Technicians who run vacuum process tools need to shut off or throttle the pumping line by hand while the tool stays connected. They need a hand-operated butterfly valve that clamps between two standard flanges, in any position, and is carried by the line. A quarter turn takes it from open to shut. The handle lies along the pipe when open, and the valve stays at any angle where it is left.

The process gas is mildly corrosive. Nothing it touches may shed particles, hold pockets of trapped air or contain zinc, copper alloys or paint. Users will lean on the handle and knock it against its stops. The seals must be replaceable in a workshop with hand tools.

| Need | Target or limit |
|---|---|
| Yearly volume | 1,500 |
| Works cost | 120 euros at most |
| Both ends | KF40, ISO 2861: 55 outside, recess 41.2 × 2.5, rim 3, back 15°, neck 44.5 at most |
| Line clamps | 7 mm free behind each rim; clamps reach 40 mm from the pipe's axis |
| Face to face | 65 mm at most |
| Room from the pipe's axis | 85 mm on the handle side, 45 mm opposite |
| Handle's swing | within 110 mm of its turning axis |
| Mass | 1.3 kg at most |
| Free passage, open | 500 mm² at least |
| Pressure | 1 bar down to 10⁻⁶ mbar; 1 bar across the valve either way when shut |
| Leak rate, across and to the air | 2 × 10⁻⁷ mbar l/s at most |
| Temperature | −20 to 130 °C |
| Working force at the handle | 40 N at most |
| Rough handling | 150 N on the handle, any direction, no damage |
| Life before service | 80,000 cycles |

The designer's answer:

**What the disc and handle must carry**

One bar on a sealing circle about 37.8 mm across gives 0.1 N/mm² × 1,123 mm² = 112 N, from either side. That is modest. The hand is the harsher load: 150 N at a handle some 83 mm out makes 12.4 N m, either bending the stem or driving the handle into a stop. The leak rate rules out any break in the sealing line, and the pressure rules out closed pockets on the vacuum side.

**Moving the seal off the stem**

With the disc centred on its stem, the stem cuts through the sealing ring's line at two points, and each is a leak path. I set the disc to one side instead. The ring touches its seat about 6.5 mm from the stem's axis, while the stem holes in the bore reach only 4.15 mm, so the sealing circle is unbroken.

The seat is part of a 40 mm sphere centred on the stem. A small error in the stop angle therefore doesn't change the squeeze. A 3 mm radius leads the ring from the throat onto the seat.

The throat is 34 mm. Disc and plate together are 8.8 mm thick, so when open they leave at least 908 − 8.8 × 33.8 = 610 mm² in the throat. A 30 mm throat would leave about 707 − 8.8 × 26.5 = 474 mm², which is too little.

**Holding the stem at both ends**

A stem held only on the handle side would save the lower hole. Even if the 9 mm of spare height went into a bush 14 mm long, 0.05 mm of play would let the disc's centre swing 0.05 / 14 × 29 = 0.10 mm sideways. That changes the ring's squeeze from 15% to about 12% on one side and 18% on the other, before any wear. I add a blind 8 mm pivot hole in the lower wall, with 7 mm of steel left under it. The stem runs there on PFPE grease.

At the top, a flanged PEEK bush sits on the air side of the seals. When the valve is forced against its shut stop, hand and stop together push the stem sideways with about 150 + 890 = 1,040 N. Both act above the bush, so it carries about (890 × 59 + 150 × 88) / 55 = 1,190 N, or 24 MPa over its 10 × 5 mm.

Two O-rings in series seal the stem. Their grooves are its weak sections: 12.4 N m on a 7.2 mm core gives up to 340 MPa. Stainless 304 yields near 205 MPa, so the stem is aged 17-4PH, which yields at roughly twice the load or more.

**A ring that can't be dragged out**

The disc's ring rubs past the throat's edge on every cycle, so a plain open groove could lose it. I use a dovetail with a 3.66 mm mouth for a 3.93 mm cord. Cut in one piece, it needs undercutting on a sloping floor. Split into a disc and a clamp plate, each half is plain turning, which suits the cost limit. Two M3 screws pull both against a flat on the stem.

The groove's floor slopes at 19°, parallel to the seat where the ring touches, so the squeeze is 15% across the groove. More would seal harder, but the hand has to slide this ring. The nearest metal, the plate's rim, passes the seat with 0.3 mm to spare.

Part of the ring bears on the body at every angle. Its friction is meant to hold the setting, untested as yet, so there is no detent or clamp. The price is steady wear, and the brief allows no shed particles. That stays open: the seat must be relieved where the ring needn't seal, and a brake on the hub must hold the setting.

**Venting trapped air**

The disc's screws are drilled through. A flat on the stem's tip vents the pivot hole. A 1.5 mm hole from each side vents the corners of the dovetail. What remains is the little air between the two stem rings, behind the inner one. The brief allows none, so the outer ring must go unless the buyer accepts it. The gas meets only stainless steel, FKM and PFPE grease. The stem's 17-4PH holds about 4% copper; the buyer must say if that is allowed.

**Lever, hub and stops**

I allow 2 N m to seat the ring, an estimate to be tested. At 40 N that needs at least 50 mm of reach; 83 mm brings it to 24 N. A longer lever would raise the rough-handling loads.

The lever rises at 10°. This lifts the underside of the ball from 40 to 52 mm above the pipe's axis, which gives fingers room over a 40 mm clamp.

An M6 stud carrying the 150 N alone would see 150 × 77 / 10.2 = 1,130 MPa in its 4.7 mm relief. The rod's end therefore sits 10 mm deep in a bored socket, and the stud only keeps it there. The rod then sees 104 MPa at the socket's mouth, and 150 × 9.5 / 10.2 = 140 MPa in its relief under the ball, about half its yield.

Stops inside the bore would put the hand's force through the stem and disc. I use a 4 mm spring pin in the body and an arc slot under the hub, 14 mm from the axis. The pin takes 12,400 / 14 = 890 N, about 115 MPa in shear and 890 × 2 / 5.5 = 320 MPa in bending, under half the yield of spring-hard 301. Its hole ends 4 mm short of the bore.

Lifting the handle pulls the stem up too. With only the disc to hold it, the plate's rim would touch the body from an estimated 80 N, beside the ring's track, and could mark it. A keeper on the body's flat therefore reaches into a groove round the hub and stops it after 0.1 mm; the rim has 0.3 mm. It stands at the corner that the lever swings over, where the hub lifts first.

If the stem bore none of the bending, the hub would tip on the far edge of the bush's flange and pry the keeper up with 150 × (83 + 9) / (14 + 9) = 600 N. That is about 120 MPa on the 5 mm² where they meet. The keeper in turn tips on its outer edge, which puts about 600 × (4.3 + 1.9) / 1.9 = 1,960 N on its M3 screw. In A4-80 that screw yields near 3,000 N. The lever clears its head by 1.5 mm.

Hub, rod, ball and keeper are anodised aluminium 6061. They lie outside the vacuum and cut quickly. In steel, their 33 cm³ would add 0.17 kg and take the valve to 1.32 kg, over the limit.

**Making 1,500 a year**

The body is turned from 304 bar, one end after the other. Its flat and all stem bores are then machined in one set-up, so that they line up. A casting would save some of the 2 kg blank, but needs tooling, and its flanges, seat and bores would still all be machined. Turning asks for bores that narrow inward and necks wide enough for a grooving blade.

Disc, plate and stem are turned, then milled or drilled. Each has its fitting diameters cut in one chucking. Hub, rod and ball are turned, and the hub's slot and side holes are milled. The keeper is milled from bar. Rings, bush, screws and pin are bought in stock sizes.

**Putting it together through two ports**

1. Press in the stop pin. Fit the greased rings to stem and disc.
2. Push the stem into the body and press the bush in over it. Turn the stem's flat towards the 40 mm rear port.
3. Bring in disc and plate through that port, plate first. The ring is 39.2 mm across, so it passes.
4. Drive the two screws through the front port, then turn the disc to open.
5. Fit the hub over the pin, then the set screw, whose cone point fixes the stem's height. Slide the keeper into the hub's groove and screw it down. Add rod and ball. The set screw, keeper's screw, rod and ball all get thread locker.
6. Shut the valve, ease the disc's screws a quarter turn so that the ring centres the disc, and retighten.
7. Test with helium.

**Check against the brief**

| Target | Verdict |
|---|---|
| 1,500 a year | met: bar work and stock parts, no tooling |
| Cost | not costed; served by the split groove, aluminium outside the vacuum and stock parts |
| KF40 ends | met, both ends |
| Clamps | met: 8 mm behind the rims; the lever passes 47 mm from the axis |
| Face to face | met: 58 mm |
| Room from the axis | met: 76 and 37.5 mm |
| Swing | met: 95 mm to the ball's outside, in a quarter turn from along the pipe |
| Mass | met: about 1.15 kg |
| Passage | met: about 570 mm², counting the stem and screw heads on one side of the disc and the throat on the other |
| Pressure, leak rate | to be tested |
| Temperature | FKM and PEEK stand 130 °C; −20 °C is near the limit of common FKM, so cold sealing is to be tested; the aluminium ball may get too hot to hold, so its heat must be worked out or the ball made of plastic |
| 40 N working force | to be tested: 24 N expected, perhaps 35 N once the grease is gone |
| 150 N rough handling | stem, rod, pin and keeper hold on the stresses above, hub socket, bush flange and knocks on the stops to be tested |
| 80,000 cycles | to be tested |
| Seals replaced with hand tools | not shown: the disc's ring is free once hub and disc are off, but new stem rings must pass the pressed-in bush, whose bore needs a lead-in |

Two costs of this layout are that the disc must be centred at assembly, and that grease must be kept out of the vents.

design.py (build123d, millimetres) builds the pieces and their assembly, and ends with product, the parts list, where each made piece names the folder of its shop programs. Its other words: bodies: what moves as one, the first standing still; joins: how the copies of a body hold; joints: a tree, each at 0 in the pose drawn; holds_by: the pair that keeps a setting, or hand, or load; stops: copies that meet at the end of a range; order: each copy with the way it comes from, and how far; show: about six seconds of the product at work; stands: false if it is held, hung or bolted down; mounted: what a wall, door or bench holds; part_of: the larger machine; yearly: how many are made in a year; spec: the ratings, loads, sizes and flows of such a product.

FILE: design.py
"""Manual KF40 butterfly valve, drawn open. The pipe runs along y, the stem along z."""
from math import cos, degrees, radians, sin, sqrt, tan

from build123d import *


PLAY = 0.05  # running and slip fits, taken off the shaft
EDGE = 0.3  # broken edges
LIP_BREAK = 0.15  # broken edges of O-ring grooves
CHAMFER = 0.5
PITCH = {3: 0.5, 6: 1}  # metric coarse
TAP_DRILL = {3: 2.5, 6: 5}

# Flanges: KF40 to ISO 2861
FLANGE_D, RIM, BACK_ANGLE = 55, 3, 15
RECESS_D, RECESS_DEPTH = 41.2, 2.5
NECK_D, NECK_R = 44.5, 0.4
FLANGE_ROOT = RIM + (FLANGE_D - NECK_D) / 2 * tan(radians(BACK_ANGLE))

# Body
LENGTH = 58
DRUM_D, DRUM_W, DRUM_CHAMFER = 75, 36, 0.8
FLAT_Z = 33
AXIS_Z = DRUM_D / 2
PORT_D, PORT_DEPTH = 39, 17
THROAT_D = 34
SEAT_D = 40  # a sphere about the stem's axis, which runs out into the rear port
LEAD_IN_R = 3  # eases the ring from the throat onto the seat
SEAT_END = sqrt(SEAT_D**2 - THROAT_D**2) / 2
STEM_BORE, SEAL_FLOOR = 10, 21  # the stem's rings seal in this bore
PASS_D = 8.3  # clears the stem where it enters the seat, and stays out of the ring's track
PIVOT_BORE, PIVOT_FLOOR = 8, -30  # reamed, blind in the lower wall
BUSH_D, BUSH_L, COLLAR_D, COLLAR_T = 12, 5, 18, 1  # flanged bush, on the air side of the rings
BUSH_DEPTH, BUSH_MOUTH_D = 4.2, 12.4  # its seat, H7
MOUTH_D, MOUTH_ANGLE = 11, 60  # lead-in for the stem's rings

# Disc ring: 30 x 4, stretched 4%, in a dovetail that stands square to the seat, its mouth narrower than the cord
CORD = 3.93
SQUEEZE = 0.15  # a ring that slides takes 10 to 18%
TILT = radians(19)  # slope of the seat at the ring, and of the groove's floor, so the squeeze holds across the groove
FLOOR_R = SEAT_D / 2 - (1 - SQUEEZE) * CORD  # from the seat's centre
RING_X, RING_R = (FLOOR_R + CORD / 2) * sin(TILT), (FLOOR_R + CORD / 2) * cos(TILT)

# Clamp plate: the dovetail's overhanging side, split off the disc since the lathe can't undercut it
BED_X = 2  # its back, from the stem's axis
PLATE_D, PLATE_H, PLATE_CHAMFER = 38.3, 2.6, 0.8
PLATE_T, PLATE_BORE = 1.3, 10
DISC_X = BED_X + PLATE_T
DISH_D = 2 * (RING_R + CORD / sqrt(2) + DISC_X - RING_X)  # from here its lip rises at 45 degrees along the ring
BRIM_D = DISH_D + 2 * (PLATE_H - PLATE_T)

# Disc
DISC_T = 7.5
BOSS_D, BOSS_H = PLATE_BORE - PLAY, 1.1  # centres the plate
WALL_Z = RING_X + CORD / 2 - DISC_X  # the groove's front wall
HEEL_D, ROOT_D = (2 * (FLOOR_R - (DISC_X + z) * sin(TILT)) / cos(TILT) for z in (0, WALL_Z))  # ends of its floor
ROOT_R = 0.4  # between floor and wall
LIP_D, FACE_D = 35.6, 32.6  # the front lip falls away with the seat
BLEED_D, BLEED_DEPTH = 1.5, 3  # a hole from each side vents the groove's corner on that side
SCREW_M, SCREW_L, SCREW_SPAN = 3, 10, 16
SCREW_TAP, SCREW_DRILL = 5.4, 6.2
SCREW_HOLE = 3.2  # lets the ring centre the disc
SCREW_Z = (-SCREW_SPAN / 2, SCREW_SPAN / 2)

# Hub
HUB_D, HUB_H, SKIRT_H = 36, 25, 13
RISE = 10  # the hub's taper, and the slope of the lever that stands square on it
HUB_GAP = 0.25
HUB_Z = FLAT_Z + HUB_GAP
HUB_TOP_D = HUB_D - 2 * (HUB_H - SKIRT_H) * tan(radians(RISE))
SET_M, SET_Z, SET_SINK = 6, 7, 7.4
SET_L, SET_TIP = 12, 1.5  # cone point, ISO 4027
SOCKET_DEPTH, SOCKET_X, SOCKET_R = 10.5, -4, 1.6  # D-shaped hole; the set screw presses the stem on its flat
COLLAR_SEAT_D = 18.4
PIN_D, PIN_L, PIN_DEPTH, PIN_WALL = 4, 16, 12, 0.8  # stop pin, ISO 8752
STOP_R, SLOT_W, SLOT_DEPTH = 14, 4.6, 4.5  # the pin runs in an arc slot under the hub
TRAVEL = 90
SLOT_INSET = degrees((SLOT_W - PIN_D) / 2 / STOP_R)  # the slot's sides clear the pin, its ends meet it
SLOT_START, SLOT_ARC = 180 + SLOT_INSET, TRAVEL - 2 * SLOT_INSET
GROOVE_D, GROOVE_Z, GROOVE_W = 32, 7, 3.2  # for the keeper, above the stop pin's slot

# Keeper: holds the hub down, from the corner of the body's flat that the lever swings over
KEEPER_LIFT = 0.1  # the hub meets it before the clamp plate's rim can meet the body
KEEPER_GAP = 0.3  # round the hub
KEEPER_EDGE, KEEPER_W, KEEPER_LIP = 17.8, 7.4, 2.5
KEEPER_Z = HUB_GAP + GROOVE_Z + KEEPER_LIFT  # underside of its lip, from the flat
KEEPER_H = KEEPER_Z + KEEPER_LIP
KEEPER_SCREW_L, KEEPER_SCREW_XY = 16, 14.9  # its head clears the hub
KEEPER_TAP, KEEPER_DRILL = 7.5, 9.5

# Stem
STEM_D, PIVOT_D = STEM_BORE - PLAY, PIVOT_BORE - PLAY
STEM_TIP, STEM_TOP = -27, 43.5  # the lathe's centre hole stays in the tip
LAND_D, LAND_Z = 9.8, (SEAL_FLOOR + 0.3, FLAT_Z - BUSH_DEPTH)  # beside its rings the stem clears the bore
BED_L = SEAT_D  # flat that the disc lies on; its shoulders lie in the walls, clear of the ring
STEP_X, STEP_L = -3, 26  # flat under the screws' heads
DRIVE_X, DRIVE_L = SOCKET_X + PLAY / 2, 9.8  # flat in the hub
DIMPLE_X, DIMPLE_Z = 3.2, HUB_Z + SET_Z  # apex of the set screw's seat, which fixes the stem's height in the hub
VENT_Y, VENT_L = 3.6, 10  # flat on the tip's unloaded side, which vents the blind pivot hole
GLAND_D, GLAND_W, GLAND_CORD, GLAND_Z = 7.2, 2.4, 1.8, (23.4, 26.7)  # rings squeezed 22%

# Lever
ROD_D, ROD_L = 10, 67.5
ROD_SINK = 10  # a bored socket in the hub takes the bending, the stud only keeps the rod in
SPIGOT_D, SPIGOT_L = ROD_D - PLAY, ROD_SINK + 0.5
STUD_M, STUD_L, STUD_CHAMFER = 6, 12, 0.7
RELIEF_D, RELIEF_W = 4.7, 2
STUD_TAP, STUD_DRILL = 15, 17
BALL_D, BALL_H = 24, 21.5
BALL_Z = BALL_H - BALL_D / 2

# Where the lever leaves the middle of the hub's taper, z along the lever
LEVER_MOUTH = Plane((0, (HUB_D + HUB_TOP_D) / 4, (SKIRT_H + HUB_H) / 2), x_dir=(1, 0, 0),
                    z_dir=(0, cos(radians(RISE)), sin(radians(RISE))))
ROD_SEAT = LEVER_MOUTH.offset(-ROD_SINK)

UP = (Align.CENTER, Align.CENTER, Align.MIN)
DOWN = (Align.CENTER, Align.CENTER, Align.MAX)


def corners(section, d):
    """The corners of a half section that lie on the diameter d, in order along the axis."""
    return section.vertices().filter_by(lambda v: abs(v.X - d / 2) < 0.001).sort_by(Axis.Y)


def make_body():
    face, side = LENGTH / 2, DRUM_W / 2
    rear = [(DRUM_D / 2, side), (NECK_D / 2, side), (NECK_D / 2, face - FLANGE_ROOT), (FLANGE_D / 2, face - RIM),
            (FLANGE_D / 2, face), (RECESS_D / 2, face), (RECESS_D / 2, face - RECESS_DEPTH)]
    front = [(r, -y) for r, y in reversed(rear)]
    with BuildPart() as body:
        with BuildSketch() as section:
            with BuildLine():
                Polyline((THROAT_D / 2, -SEAT_END), (THROAT_D / 2, PORT_DEPTH - face), (PORT_D / 2, PORT_DEPTH - face),
                         (PORT_D / 2, RECESS_DEPTH - face), *front, *rear, (SEAT_D / 2, face - RECESS_DEPTH), (SEAT_D / 2, 0))
                RadiusArc((SEAT_D / 2, 0), (THROAT_D / 2, -SEAT_END), SEAT_D / 2)
            make_face()
            fillet(corners(section, THROAT_D)[-1], LEAD_IN_R)
            fillet(corners(section, NECK_D)[1:3], NECK_R)
            mouths = [corners(section, PORT_D)[0], corners(section, THROAT_D)[0], corners(section, SEAT_D)[-1]]
            rows = section.vertices().group_by(Axis.Y)
            chamfer([*mouths, *rows[0], *rows[-1]], EDGE)
        revolve(axis=Axis.Y)
        split(bisect_by=Plane.XY.offset(FLAT_Z), keep=Keep.BOTTOM)
        cheeks = body.faces().filter_by(Axis.Y).sort_by(SortBy.AREA)[-2:]
        chamfer([edge for cheek in cheeks for edge in cheek.outer_wire().edges()], DRUM_CHAMFER)
        with Locations((0, 0, FLAT_Z)):
            Hole(PIVOT_BORE / 2, FLAT_Z - PIVOT_FLOOR)
            Hole(PASS_D / 2, FLAT_Z)
            CounterSinkHole(BUSH_D / 2, BUSH_MOUTH_D / 2, BUSH_DEPTH, MOUTH_ANGLE)
        with Locations((0, 0, FLAT_Z - BUSH_DEPTH)):
            CounterSinkHole(STEM_BORE / 2, MOUTH_D / 2, FLAT_Z - BUSH_DEPTH - SEAL_FLOOR, MOUTH_ANGLE)
        with Locations((-STOP_R, 0, FLAT_Z)):
            Hole(PIN_D / 2, PIN_DEPTH)
        with Locations((KEEPER_SCREW_XY, KEEPER_SCREW_XY, FLAT_Z)):
            CounterBoreHole(TAP_DRILL[SCREW_M] / 2, SCREW_M / 2, KEEPER_TAP, KEEPER_DRILL)
    return body.part


def make_disc():
    with BuildPart() as disc:
        with BuildSketch(Plane.XZ) as section:
            Polygon((0, -BOSS_H), (BOSS_D / 2, -BOSS_H), (BOSS_D / 2, 0), (HEEL_D / 2, 0), (ROOT_D / 2, WALL_Z),
                    (LIP_D / 2, WALL_Z), (LIP_D / 2, WALL_Z + EDGE), (FACE_D / 2, DISC_T), (0, DISC_T), align=None)
            chamfer([corners(section, d)[0] for d in (BOSS_D, HEEL_D, LIP_D)], LIP_BREAK)
            fillet(corners(section, ROOT_D), ROOT_R)
        revolve()
        with Locations(Plane.YX), Locations([(z, 0) for z in SCREW_Z]):
            CounterBoreHole(TAP_DRILL[SCREW_M] / 2, SCREW_M / 2, SCREW_TAP, SCREW_DRILL)
        with Locations((ROOT_D / 2, 0, DISC_T)):
            Hole(BLEED_D / 2, BLEED_DEPTH)
    return disc.part


def make_plate():  # its rim passes the seat with 0.3 to spare, so the keeper stops the hub sooner
    with BuildPart() as plate:
        with BuildSketch(Plane.XZ) as section:
            Polygon((PLATE_BORE / 2, 0), (PLATE_D / 2, 0), (PLATE_D / 2, PLATE_H), (BRIM_D / 2, PLATE_H),
                    (DISH_D / 2, PLATE_T), (PLATE_BORE / 2, PLATE_T), align=None)
            chamfer(corners(section, PLATE_D)[0], PLATE_CHAMFER)
            chamfer(corners(section, PLATE_BORE)[-1], EDGE)
        revolve()
        with Locations([(0, z) for z in SCREW_Z]):
            Hole(SCREW_HOLE / 2)
        with Locations((HEEL_D / 2, 0)):
            Hole(BLEED_D / 2)
    return plate.part


def make_stem():  # runs in the bush and, on PFPE grease, in the lower wall; the keeper holds it down by the hub
    with BuildPart() as stem:
        with BuildSketch(Plane.XZ) as section:
            Polygon((0, STEM_TIP), (PIVOT_D / 2, STEM_TIP), (PIVOT_D / 2, LAND_Z[0]), (LAND_D / 2, LAND_Z[0]),
                    (LAND_D / 2, LAND_Z[1] - EDGE), (STEM_D / 2, LAND_Z[1]), (STEM_D / 2, STEM_TOP), (0, STEM_TOP), align=None)
            chamfer([corners(section, PIVOT_D)[0], corners(section, STEM_D)[-1]], CHAMFER)
            with Locations([(GLAND_D / 2, z) for z in GLAND_Z]):
                Rectangle(STEM_D, GLAND_W, align=(Align.MIN, Align.CENTER), mode=Mode.SUBTRACT)
            chamfer(corners(section, LAND_D)[:-1], LIP_BREAK)
        revolve()
        with BuildSketch(Plane.XZ):
            with Locations((BED_X, 0)):
                Rectangle(STEM_D, BED_L, align=(Align.MIN, Align.CENTER))
            with Locations((STEP_X, 0)):
                Rectangle(STEM_D, STEP_L, align=(Align.MAX, Align.CENTER))
            with Locations((DRIVE_X, STEM_TOP)):
                Rectangle(STEM_D, DRIVE_L, align=Align.MAX)
        extrude(amount=STEM_D, both=True, mode=Mode.SUBTRACT)
        with Locations((0, VENT_Y, STEM_TIP)):
            Box(STEM_D, STEM_D, VENT_L, align=(Align.CENTER, Align.MIN, Align.MIN), mode=Mode.SUBTRACT)
        with Locations(Plane.YZ), Locations([(0, z) for z in SCREW_Z]):
            Hole(SCREW_HOLE / 2)
        with Locations(Plane.YZ.offset(DIMPLE_X)), Locations((0, DIMPLE_Z)):
            Cone(0, SET_M / 2, SET_M / 2, align=UP, mode=Mode.SUBTRACT)
    return stem.part


def make_hub():
    with BuildPart() as hub:
        with BuildSketch(Plane.XZ) as section:
            Polygon((0, 0), (HUB_D / 2, 0), (HUB_D / 2, SKIRT_H), (HUB_TOP_D / 2, HUB_H), (0, HUB_H), align=None)
            with Locations((GROOVE_D / 2, GROOVE_Z)):
                Rectangle(HUB_D, GROOVE_W, align=Align.MIN, mode=Mode.SUBTRACT)
            chamfer([*corners(section, HUB_D)[:-1], corners(section, HUB_TOP_D)[0]], EDGE)
        revolve()
        Cylinder(COLLAR_SEAT_D / 2, COLLAR_T - HUB_GAP, align=UP, mode=Mode.SUBTRACT)
        with BuildSketch() as socket:
            Circle(STEM_BORE / 2)
            Rectangle(STEM_BORE, STEM_BORE, align=(Align.MAX, Align.CENTER))
            split(bisect_by=Plane.YZ.offset(SOCKET_X))
            fillet(corners(socket, 2 * SOCKET_X), SOCKET_R)
        extrude(amount=SOCKET_DEPTH, mode=Mode.SUBTRACT)
        with BuildSketch():
            with BuildLine(mode=Mode.PRIVATE):
                pin_path = CenterArc((0, 0), STOP_R, SLOT_START, SLOT_ARC)
            SlotArc(pin_path, SLOT_W)
        extrude(amount=SLOT_DEPTH, mode=Mode.SUBTRACT)
        with Locations(Plane.YZ.offset(HUB_D / 2)), Locations((0, SET_Z)):
            CounterSinkHole(SET_M / 2, SET_SINK / 2, HUB_D / 2, 90)
        with Locations(ROD_SEAT):
            Cylinder(ROD_D / 2, 2 * ROD_SINK, align=UP, mode=Mode.SUBTRACT)
            CounterBoreHole(TAP_DRILL[STUD_M] / 2, STUD_M / 2, STUD_TAP, STUD_DRILL)
    return hub.part


def make_keeper():  # drawn about the stem's axis, z from the body's flat
    with BuildPart() as keeper:
        with Locations((KEEPER_EDGE, KEEPER_EDGE)):
            Box(KEEPER_W, KEEPER_W, KEEPER_H, align=(Align.MAX, Align.MAX, Align.MIN))
        chamfer(keeper.edges(), EDGE)
        Cylinder(HUB_D / 2 + KEEPER_GAP, KEEPER_Z, align=UP, mode=Mode.SUBTRACT)
        Cylinder(GROOVE_D / 2 + KEEPER_GAP, KEEPER_H, align=UP, mode=Mode.SUBTRACT)
        with Locations((KEEPER_SCREW_XY, KEEPER_SCREW_XY)):
            Hole(SCREW_HOLE / 2)
    return keeper.part


def make_rod():
    with BuildPart() as rod:
        Cylinder(ROD_D / 2, ROD_L / 2, align=UP)
        chamfer(rod.edges().sort_by(Axis.Z)[0], EDGE)
        Cylinder(RELIEF_D / 2, RELIEF_W, align=DOWN)
        with Locations((0, 0, -RELIEF_W)):
            Cylinder(STUD_M / 2, STUD_L - RELIEF_W, align=DOWN)
        chamfer(rod.edges().sort_by(Axis.Z)[0], STUD_CHAMFER)
        mirror(about=Plane.XY.offset(ROD_L / 2))
        with BuildSketch():
            Circle(ROD_D)
            Circle(SPIGOT_D / 2, mode=Mode.SUBTRACT)
        extrude(amount=SPIGOT_L, mode=Mode.SUBTRACT)
    return rod.part


def make_ball():
    with BuildPart() as ball:
        with Locations((0, 0, BALL_Z)):
            Sphere(BALL_D / 2)
        split(bisect_by=Plane.XY)
        with Locations(Plane.YX):
            CounterBoreHole(TAP_DRILL[STUD_M] / 2, STUD_M / 2, STUD_TAP, STUD_DRILL)
    return ball.part


def make_o_ring(radius, cord):  # stretched on its groove, and drawn round into what it presses on
    with BuildPart() as ring:
        Torus(radius, cord / 2)
    return ring.part


def make_cap_screw(length, vent_d=None, head_d=5.5, head_h=3, key=2.5, key_depth=1.6):  # ISO 4762, some drilled through
    with BuildPart() as screw:
        Cylinder(head_d / 2, head_h, align=UP)
        Cylinder(SCREW_M / 2, length, align=DOWN)
        rims = screw.edges().sort_by(Axis.Z)
        chamfer([rims[0], rims[-1]], EDGE)
        with BuildSketch(Plane.XY.offset(head_h)):
            RegularPolygon(key / 2, 6, major_radius=False)
        extrude(amount=-key_depth, mode=Mode.SUBTRACT)
        if vent_d:
            Hole(vent_d / 2)
    return screw.part


def make_set_screw(key=3, key_depth=3.5):
    with BuildPart() as screw:
        Cylinder(SET_M / 2, SET_L, align=DOWN)
        chamfer(screw.edges().sort_by(Axis.Z)[0], (SET_M - SET_TIP) / 2)
        chamfer(screw.edges().sort_by(Axis.Z)[-1], CHAMFER)
        with BuildSketch():
            RegularPolygon(key / 2, 6, major_radius=False)
        extrude(amount=-key_depth, mode=Mode.SUBTRACT)
    return screw.part


def make_stop_pin(slit=0.48, taper=0.75):
    with BuildPart() as pin:
        Cylinder(PIN_D / 2, PIN_L, align=UP)
        chamfer(pin.edges().filter_by(GeomType.CIRCLE), taper, PIN_WALL / 2)
        Hole(PIN_D / 2 - PIN_WALL)
        Box(slit, PIN_D, PIN_L, align=(Align.CENTER, Align.MAX, Align.MIN), mode=Mode.SUBTRACT)
    return pin.part


def make_bush():  # takes the lever's side load, and on its flange the air's push on the stem
    with BuildPart() as bush:
        Cylinder(COLLAR_D / 2, COLLAR_T, align=UP)
        Cylinder(BUSH_D / 2, BUSH_L - COLLAR_T, align=DOWN)
        chamfer(bush.edges().sort_by(Axis.Z)[0], EDGE)
        Hole(STEM_BORE / 2)
    return bush.part


if __name__ == "__main__":
    centre = Location((0, 0, AXIS_Z))
    across = centre * Plane.YZ.location
    on_hub = centre * Location((0, 0, HUB_Z))
    on_rod = on_hub * ROD_SEAT.location
    stem_ring, vented_screw = make_o_ring((GLAND_D + GLAND_CORD) / 2, GLAND_CORD), make_cap_screw(SCREW_L, vent_d=0.8)
    assembly = Compound(children=[
        centre * make_body(),  # Body-1
        centre * Location((-STOP_R, 0, FLAT_Z - PIN_DEPTH)) * make_stop_pin(),  # Stop pin-1
        centre * Location((0, 0, FLAT_Z)) * make_bush(),  # Flanged bush-1
        centre * make_stem(),  # Stem-1
        *[centre * Location((0, 0, z)) * stem_ring for z in GLAND_Z],  # Stem O-ring
        across * Location((0, 0, DISC_X)) * make_disc(),  # Disc-1
        across * Location((0, 0, RING_X)) * make_o_ring(RING_R, CORD),  # Disc O-ring-1
        across * Location((0, 0, BED_X)) * make_plate(),  # Clamp plate-1
        *[across * Location((0, z, STEP_X), (180, 0, 0)) * vented_screw for z in SCREW_Z],  # Vented screw
        on_hub * make_hub(),  # Hub-1
        on_hub * Location((DIMPLE_X + SET_TIP / 2 + SET_L, 0, SET_Z), (0, 90, 0)) * make_set_screw(),  # Set screw-1
        centre * Location((0, 0, FLAT_Z)) * make_keeper(),  # Keeper-1
        centre * Location((KEEPER_SCREW_XY, KEEPER_SCREW_XY, FLAT_Z + KEEPER_H)) * make_cap_screw(KEEPER_SCREW_L),  # Keeper screw-1
        on_rod * make_rod(),  # Lever rod-1
        on_rod * Location((0, 0, ROD_L)) * make_ball(),  # Ball knob-1
    ])


def thread(male, d, start, end):
    return {"male": male, "d": d, "pitch": PITCH[d], "from": list(start), "to": list(end)}


product = {
    "name": "Manual KF40 butterfly valve",
    "yearly": 1500,
    "pieces": {
        "Body": {"folder": "body", "material": "stainless steel 304", "finish": "polished stainless steel",
                 "threads": [thread(False, SCREW_M, (KEEPER_SCREW_XY, KEEPER_SCREW_XY, FLAT_Z),
                                    (KEEPER_SCREW_XY, KEEPER_SCREW_XY, FLAT_Z - KEEPER_TAP))]},
        "Stem": {"folder": "stem", "material": "stainless steel 17-4PH", "finish": "stainless steel"},  # bar bought aged, H1150
        "Disc": {"folder": "disc", "material": "stainless steel 304", "finish": "stainless steel",
                 "threads": [thread(False, SCREW_M, (0, z, 0), (0, z, SCREW_TAP)) for z in SCREW_Z]},
        "Clamp plate": {"folder": "plate", "material": "stainless steel 304", "finish": "stainless steel"},
        "Hub": {"folder": "hub", "material": "aluminium 6061-T6", "finish": "black anodised",
                "threads": [thread(False, SET_M, (GROOVE_D / 2, 0, SET_Z), (STEM_BORE / 2, 0, SET_Z)),
                            thread(False, STUD_M, ROD_SEAT.origin, ROD_SEAT.offset(-STUD_TAP).origin)]},
        "Lever rod": {"folder": "rod", "material": "aluminium 6061-T6", "finish": "black anodised",
                      "threads": [thread(True, STUD_M, (0, 0, -RELIEF_W), (0, 0, -STUD_L)),
                                  thread(True, STUD_M, (0, 0, ROD_L + RELIEF_W), (0, 0, ROD_L + STUD_L))]},
        "Ball knob": {"folder": "ball", "material": "aluminium 6061-T6", "finish": "black anodised",
                      "threads": [thread(False, STUD_M, (0, 0, 0), (0, 0, STUD_TAP))]},
        "Keeper": {"folder": "keeper", "material": "aluminium 6061-T6", "finish": "black anodised"},
        "Disc O-ring": {"bought": "ORING 30x4", "material": "rubber FKM", "finish": "#14a07d rubber"},
        "Stem O-ring": {"bought": "ORING 7.1x1.8", "material": "rubber FKM", "finish": "#14a07d rubber"},
        "Vented screw": {"bought": "vented socket cap screw M3x10, A2", "material": "stainless steel 304",
                         "finish": "stainless steel", "grams": 1,
                         "threads": [thread(True, SCREW_M, (0, 0, 0), (0, 0, -SCREW_L))]},
        "Set screw": {"bought": "cone point set screw ISO 4027 M6x12, A2", "material": "stainless steel 304",
                      "finish": "stainless steel", "grams": 1.7,
                      "threads": [thread(True, SET_M, (0, 0, 0), (0, 0, (SET_M - SET_TIP) / 2 - SET_L))]},
        "Keeper screw": {"bought": "socket cap screw ISO 4762 M3x16, A4-80", "material": "stainless steel 316",
                         "finish": "stainless steel", "grams": 1.3,
                         "threads": [thread(True, SCREW_M, (0, 0, 0), (0, 0, -KEEPER_SCREW_L))]},
        "Stop pin": {"bought": "slotted spring pin ISO 8752 4 x 16, stainless", "material": "stainless spring steel 301",
                     "finish": "stainless steel", "grams": 0.9},
        "Flanged bush": {"bought": "flanged plain bush 10 x 12 x 5, flange 18, PEEK with solid lubricant", "material": "PEEK",
                         "finish": "dark grey plastic", "grams": 0.5},
    },
    "bodies": {
        "housing": ["Body-1", "Stop pin-1", "Flanged bush-1", "Keeper-1", "Keeper screw-1"],
        "rotor": ["Stem-1", "Stem O-ring-1", "Stem O-ring-2", "Disc-1", "Disc O-ring-1", "Clamp plate-1",
                  "Vented screw-1", "Vented screw-2", "Hub-1", "Set screw-1", "Lever rod-1", "Ball knob-1"],
    },
    "joins": [["Stop pin-1", "Body-1", "press"], ["Flanged bush-1", "Body-1", "press"],
              ["Lever rod-1", "Hub-1", "glue"], ["Ball knob-1", "Lever rod-1", "glue"]],  # screwed, with thread locker
    # Clockwise shuts. Part of the disc's ring bears on the seat at every angle, and its friction keeps the setting.
    "joints": [{"name": "shut", "type": "hinge", "on": "housing", "moves": "rotor", "at": [0, 0, AXIS_Z], "axis": [0, 0, -1],
                "range": [0, TRAVEL], "holds_by": ["Disc O-ring-1", "Body-1"]}],
    "stops": [{"joint": "shut", "at": angle, "between": ["Hub-1", "Stop pin-1"]} for angle in (0, TRAVEL)],
    "order": [
        {"put": ["Body-1"]},
        {"put": ["Stop pin-1"], "from": [0, 0, 1], "travel": 15},
        # The O-rings are greased, stretched and rolled into their grooves, not pushed straight on
        {"group": "stem", "steps": [{"put": ["Stem-1"]},
                                    {"put": ["Stem O-ring-2"], "from": [0, 0, -1], "travel": 60},
                                    {"put": ["Stem O-ring-1"], "from": [0, 0, -1], "travel": 55}]},
        {"put": ["@stem"], "from": [0, 0, 1], "travel": 70},
        {"put": ["Flanged bush-1"], "from": [0, 0, 1], "travel": 20},
        {"group": "disc", "steps": [{"put": ["Disc-1"]},
                                    {"put": ["Disc O-ring-1"], "from": [-1, 0, 0], "travel": 10},
                                    {"put": ["Clamp plate-1"], "from": [-1, 0, 0], "travel": 10}]},
        {"put": ["@disc"], "from": [0, 1, 0], "travel": 55},
        {"put": ["Vented screw-1", "Vented screw-2"], "path": [[-SCREW_L, 0, 0], [0, 40, 0]]},
        {"put": ["Hub-1"], "from": [0, 0, 1], "travel": 20},
        # The set screw goes in with thread locker. Then the valve is shut, and the disc's screws are eased a quarter
        # turn through the rear port, so that the ring centres it, and tightened again.
        {"put": ["Set screw-1"], "from": [1, 0, 0], "travel": 20},
        {"put": ["Keeper-1"], "from": [0, 1, 0], "travel": 20},
        {"put": ["Keeper screw-1"], "from": [0, 0, 1], "travel": 20},
        {"put": ["Lever rod-1"], "from": list(ROD_SEAT.z_dir), "travel": 30},
        {"put": ["Ball knob-1"], "from": list(ROD_SEAT.z_dir), "travel": 20},
    ],
    "show": [{"move": {"shut": TRAVEL}, "seconds": 2}, {"move": {"shut": TRAVEL}, "seconds": 0.5},
             {"move": {"shut": TRAVEL / 2}, "seconds": 1.5}, {"move": {"shut": TRAVEL / 2}, "seconds": 0.5},
             {"move": {"shut": 0}, "seconds": 1.5}],
    "stands": False,
    "mounted": ["Body-1"],  # by the line's two KF clamps
    "part_of": "vacuum line",
    "spec": {
        "mates": [["Body-1", "KF40 flange", [0, way * LENGTH / 2, AXIS_Z], [0, way, 0]] for way in (-1, 1)],
        "vacuum": ["Body-1"],
        "wetted": ["Body-1", "Stem-1", "Stem O-ring-1", "Disc-1", "Disc O-ring-1", "Clamp plate-1",
                   "Vented screw-1", "Vented screw-2"],
        "mbar": 6.7e-7, "bar": 1, "bake_c": 150, "range_c": [-30, 150], "grams": 1150,
        "flows": [{"of": "air", "bar": 1, "in": [0, RIM - LENGTH / 2, AXIS_Z], "out": [0, LENGTH / 2 - RIM, AXIS_Z],
                   "open": {"shut": 0}, "shut": {"shut": TRAVEL}}],
        "work": [{"drive": "shut", "by": "hand", "out": "shut", "travel": TRAVEL, "newtons": 2000}],  # N mm to seat the ring
        "loads": [{"joint": "shut", "newtons": 150}, {"on": "Ball knob-1", "newtons": 150, "way": [0, 0, -1]},  # a hand's full force
                  {"in": "Body-1", "bar": 1}],  # the air presses from outside
    },
}
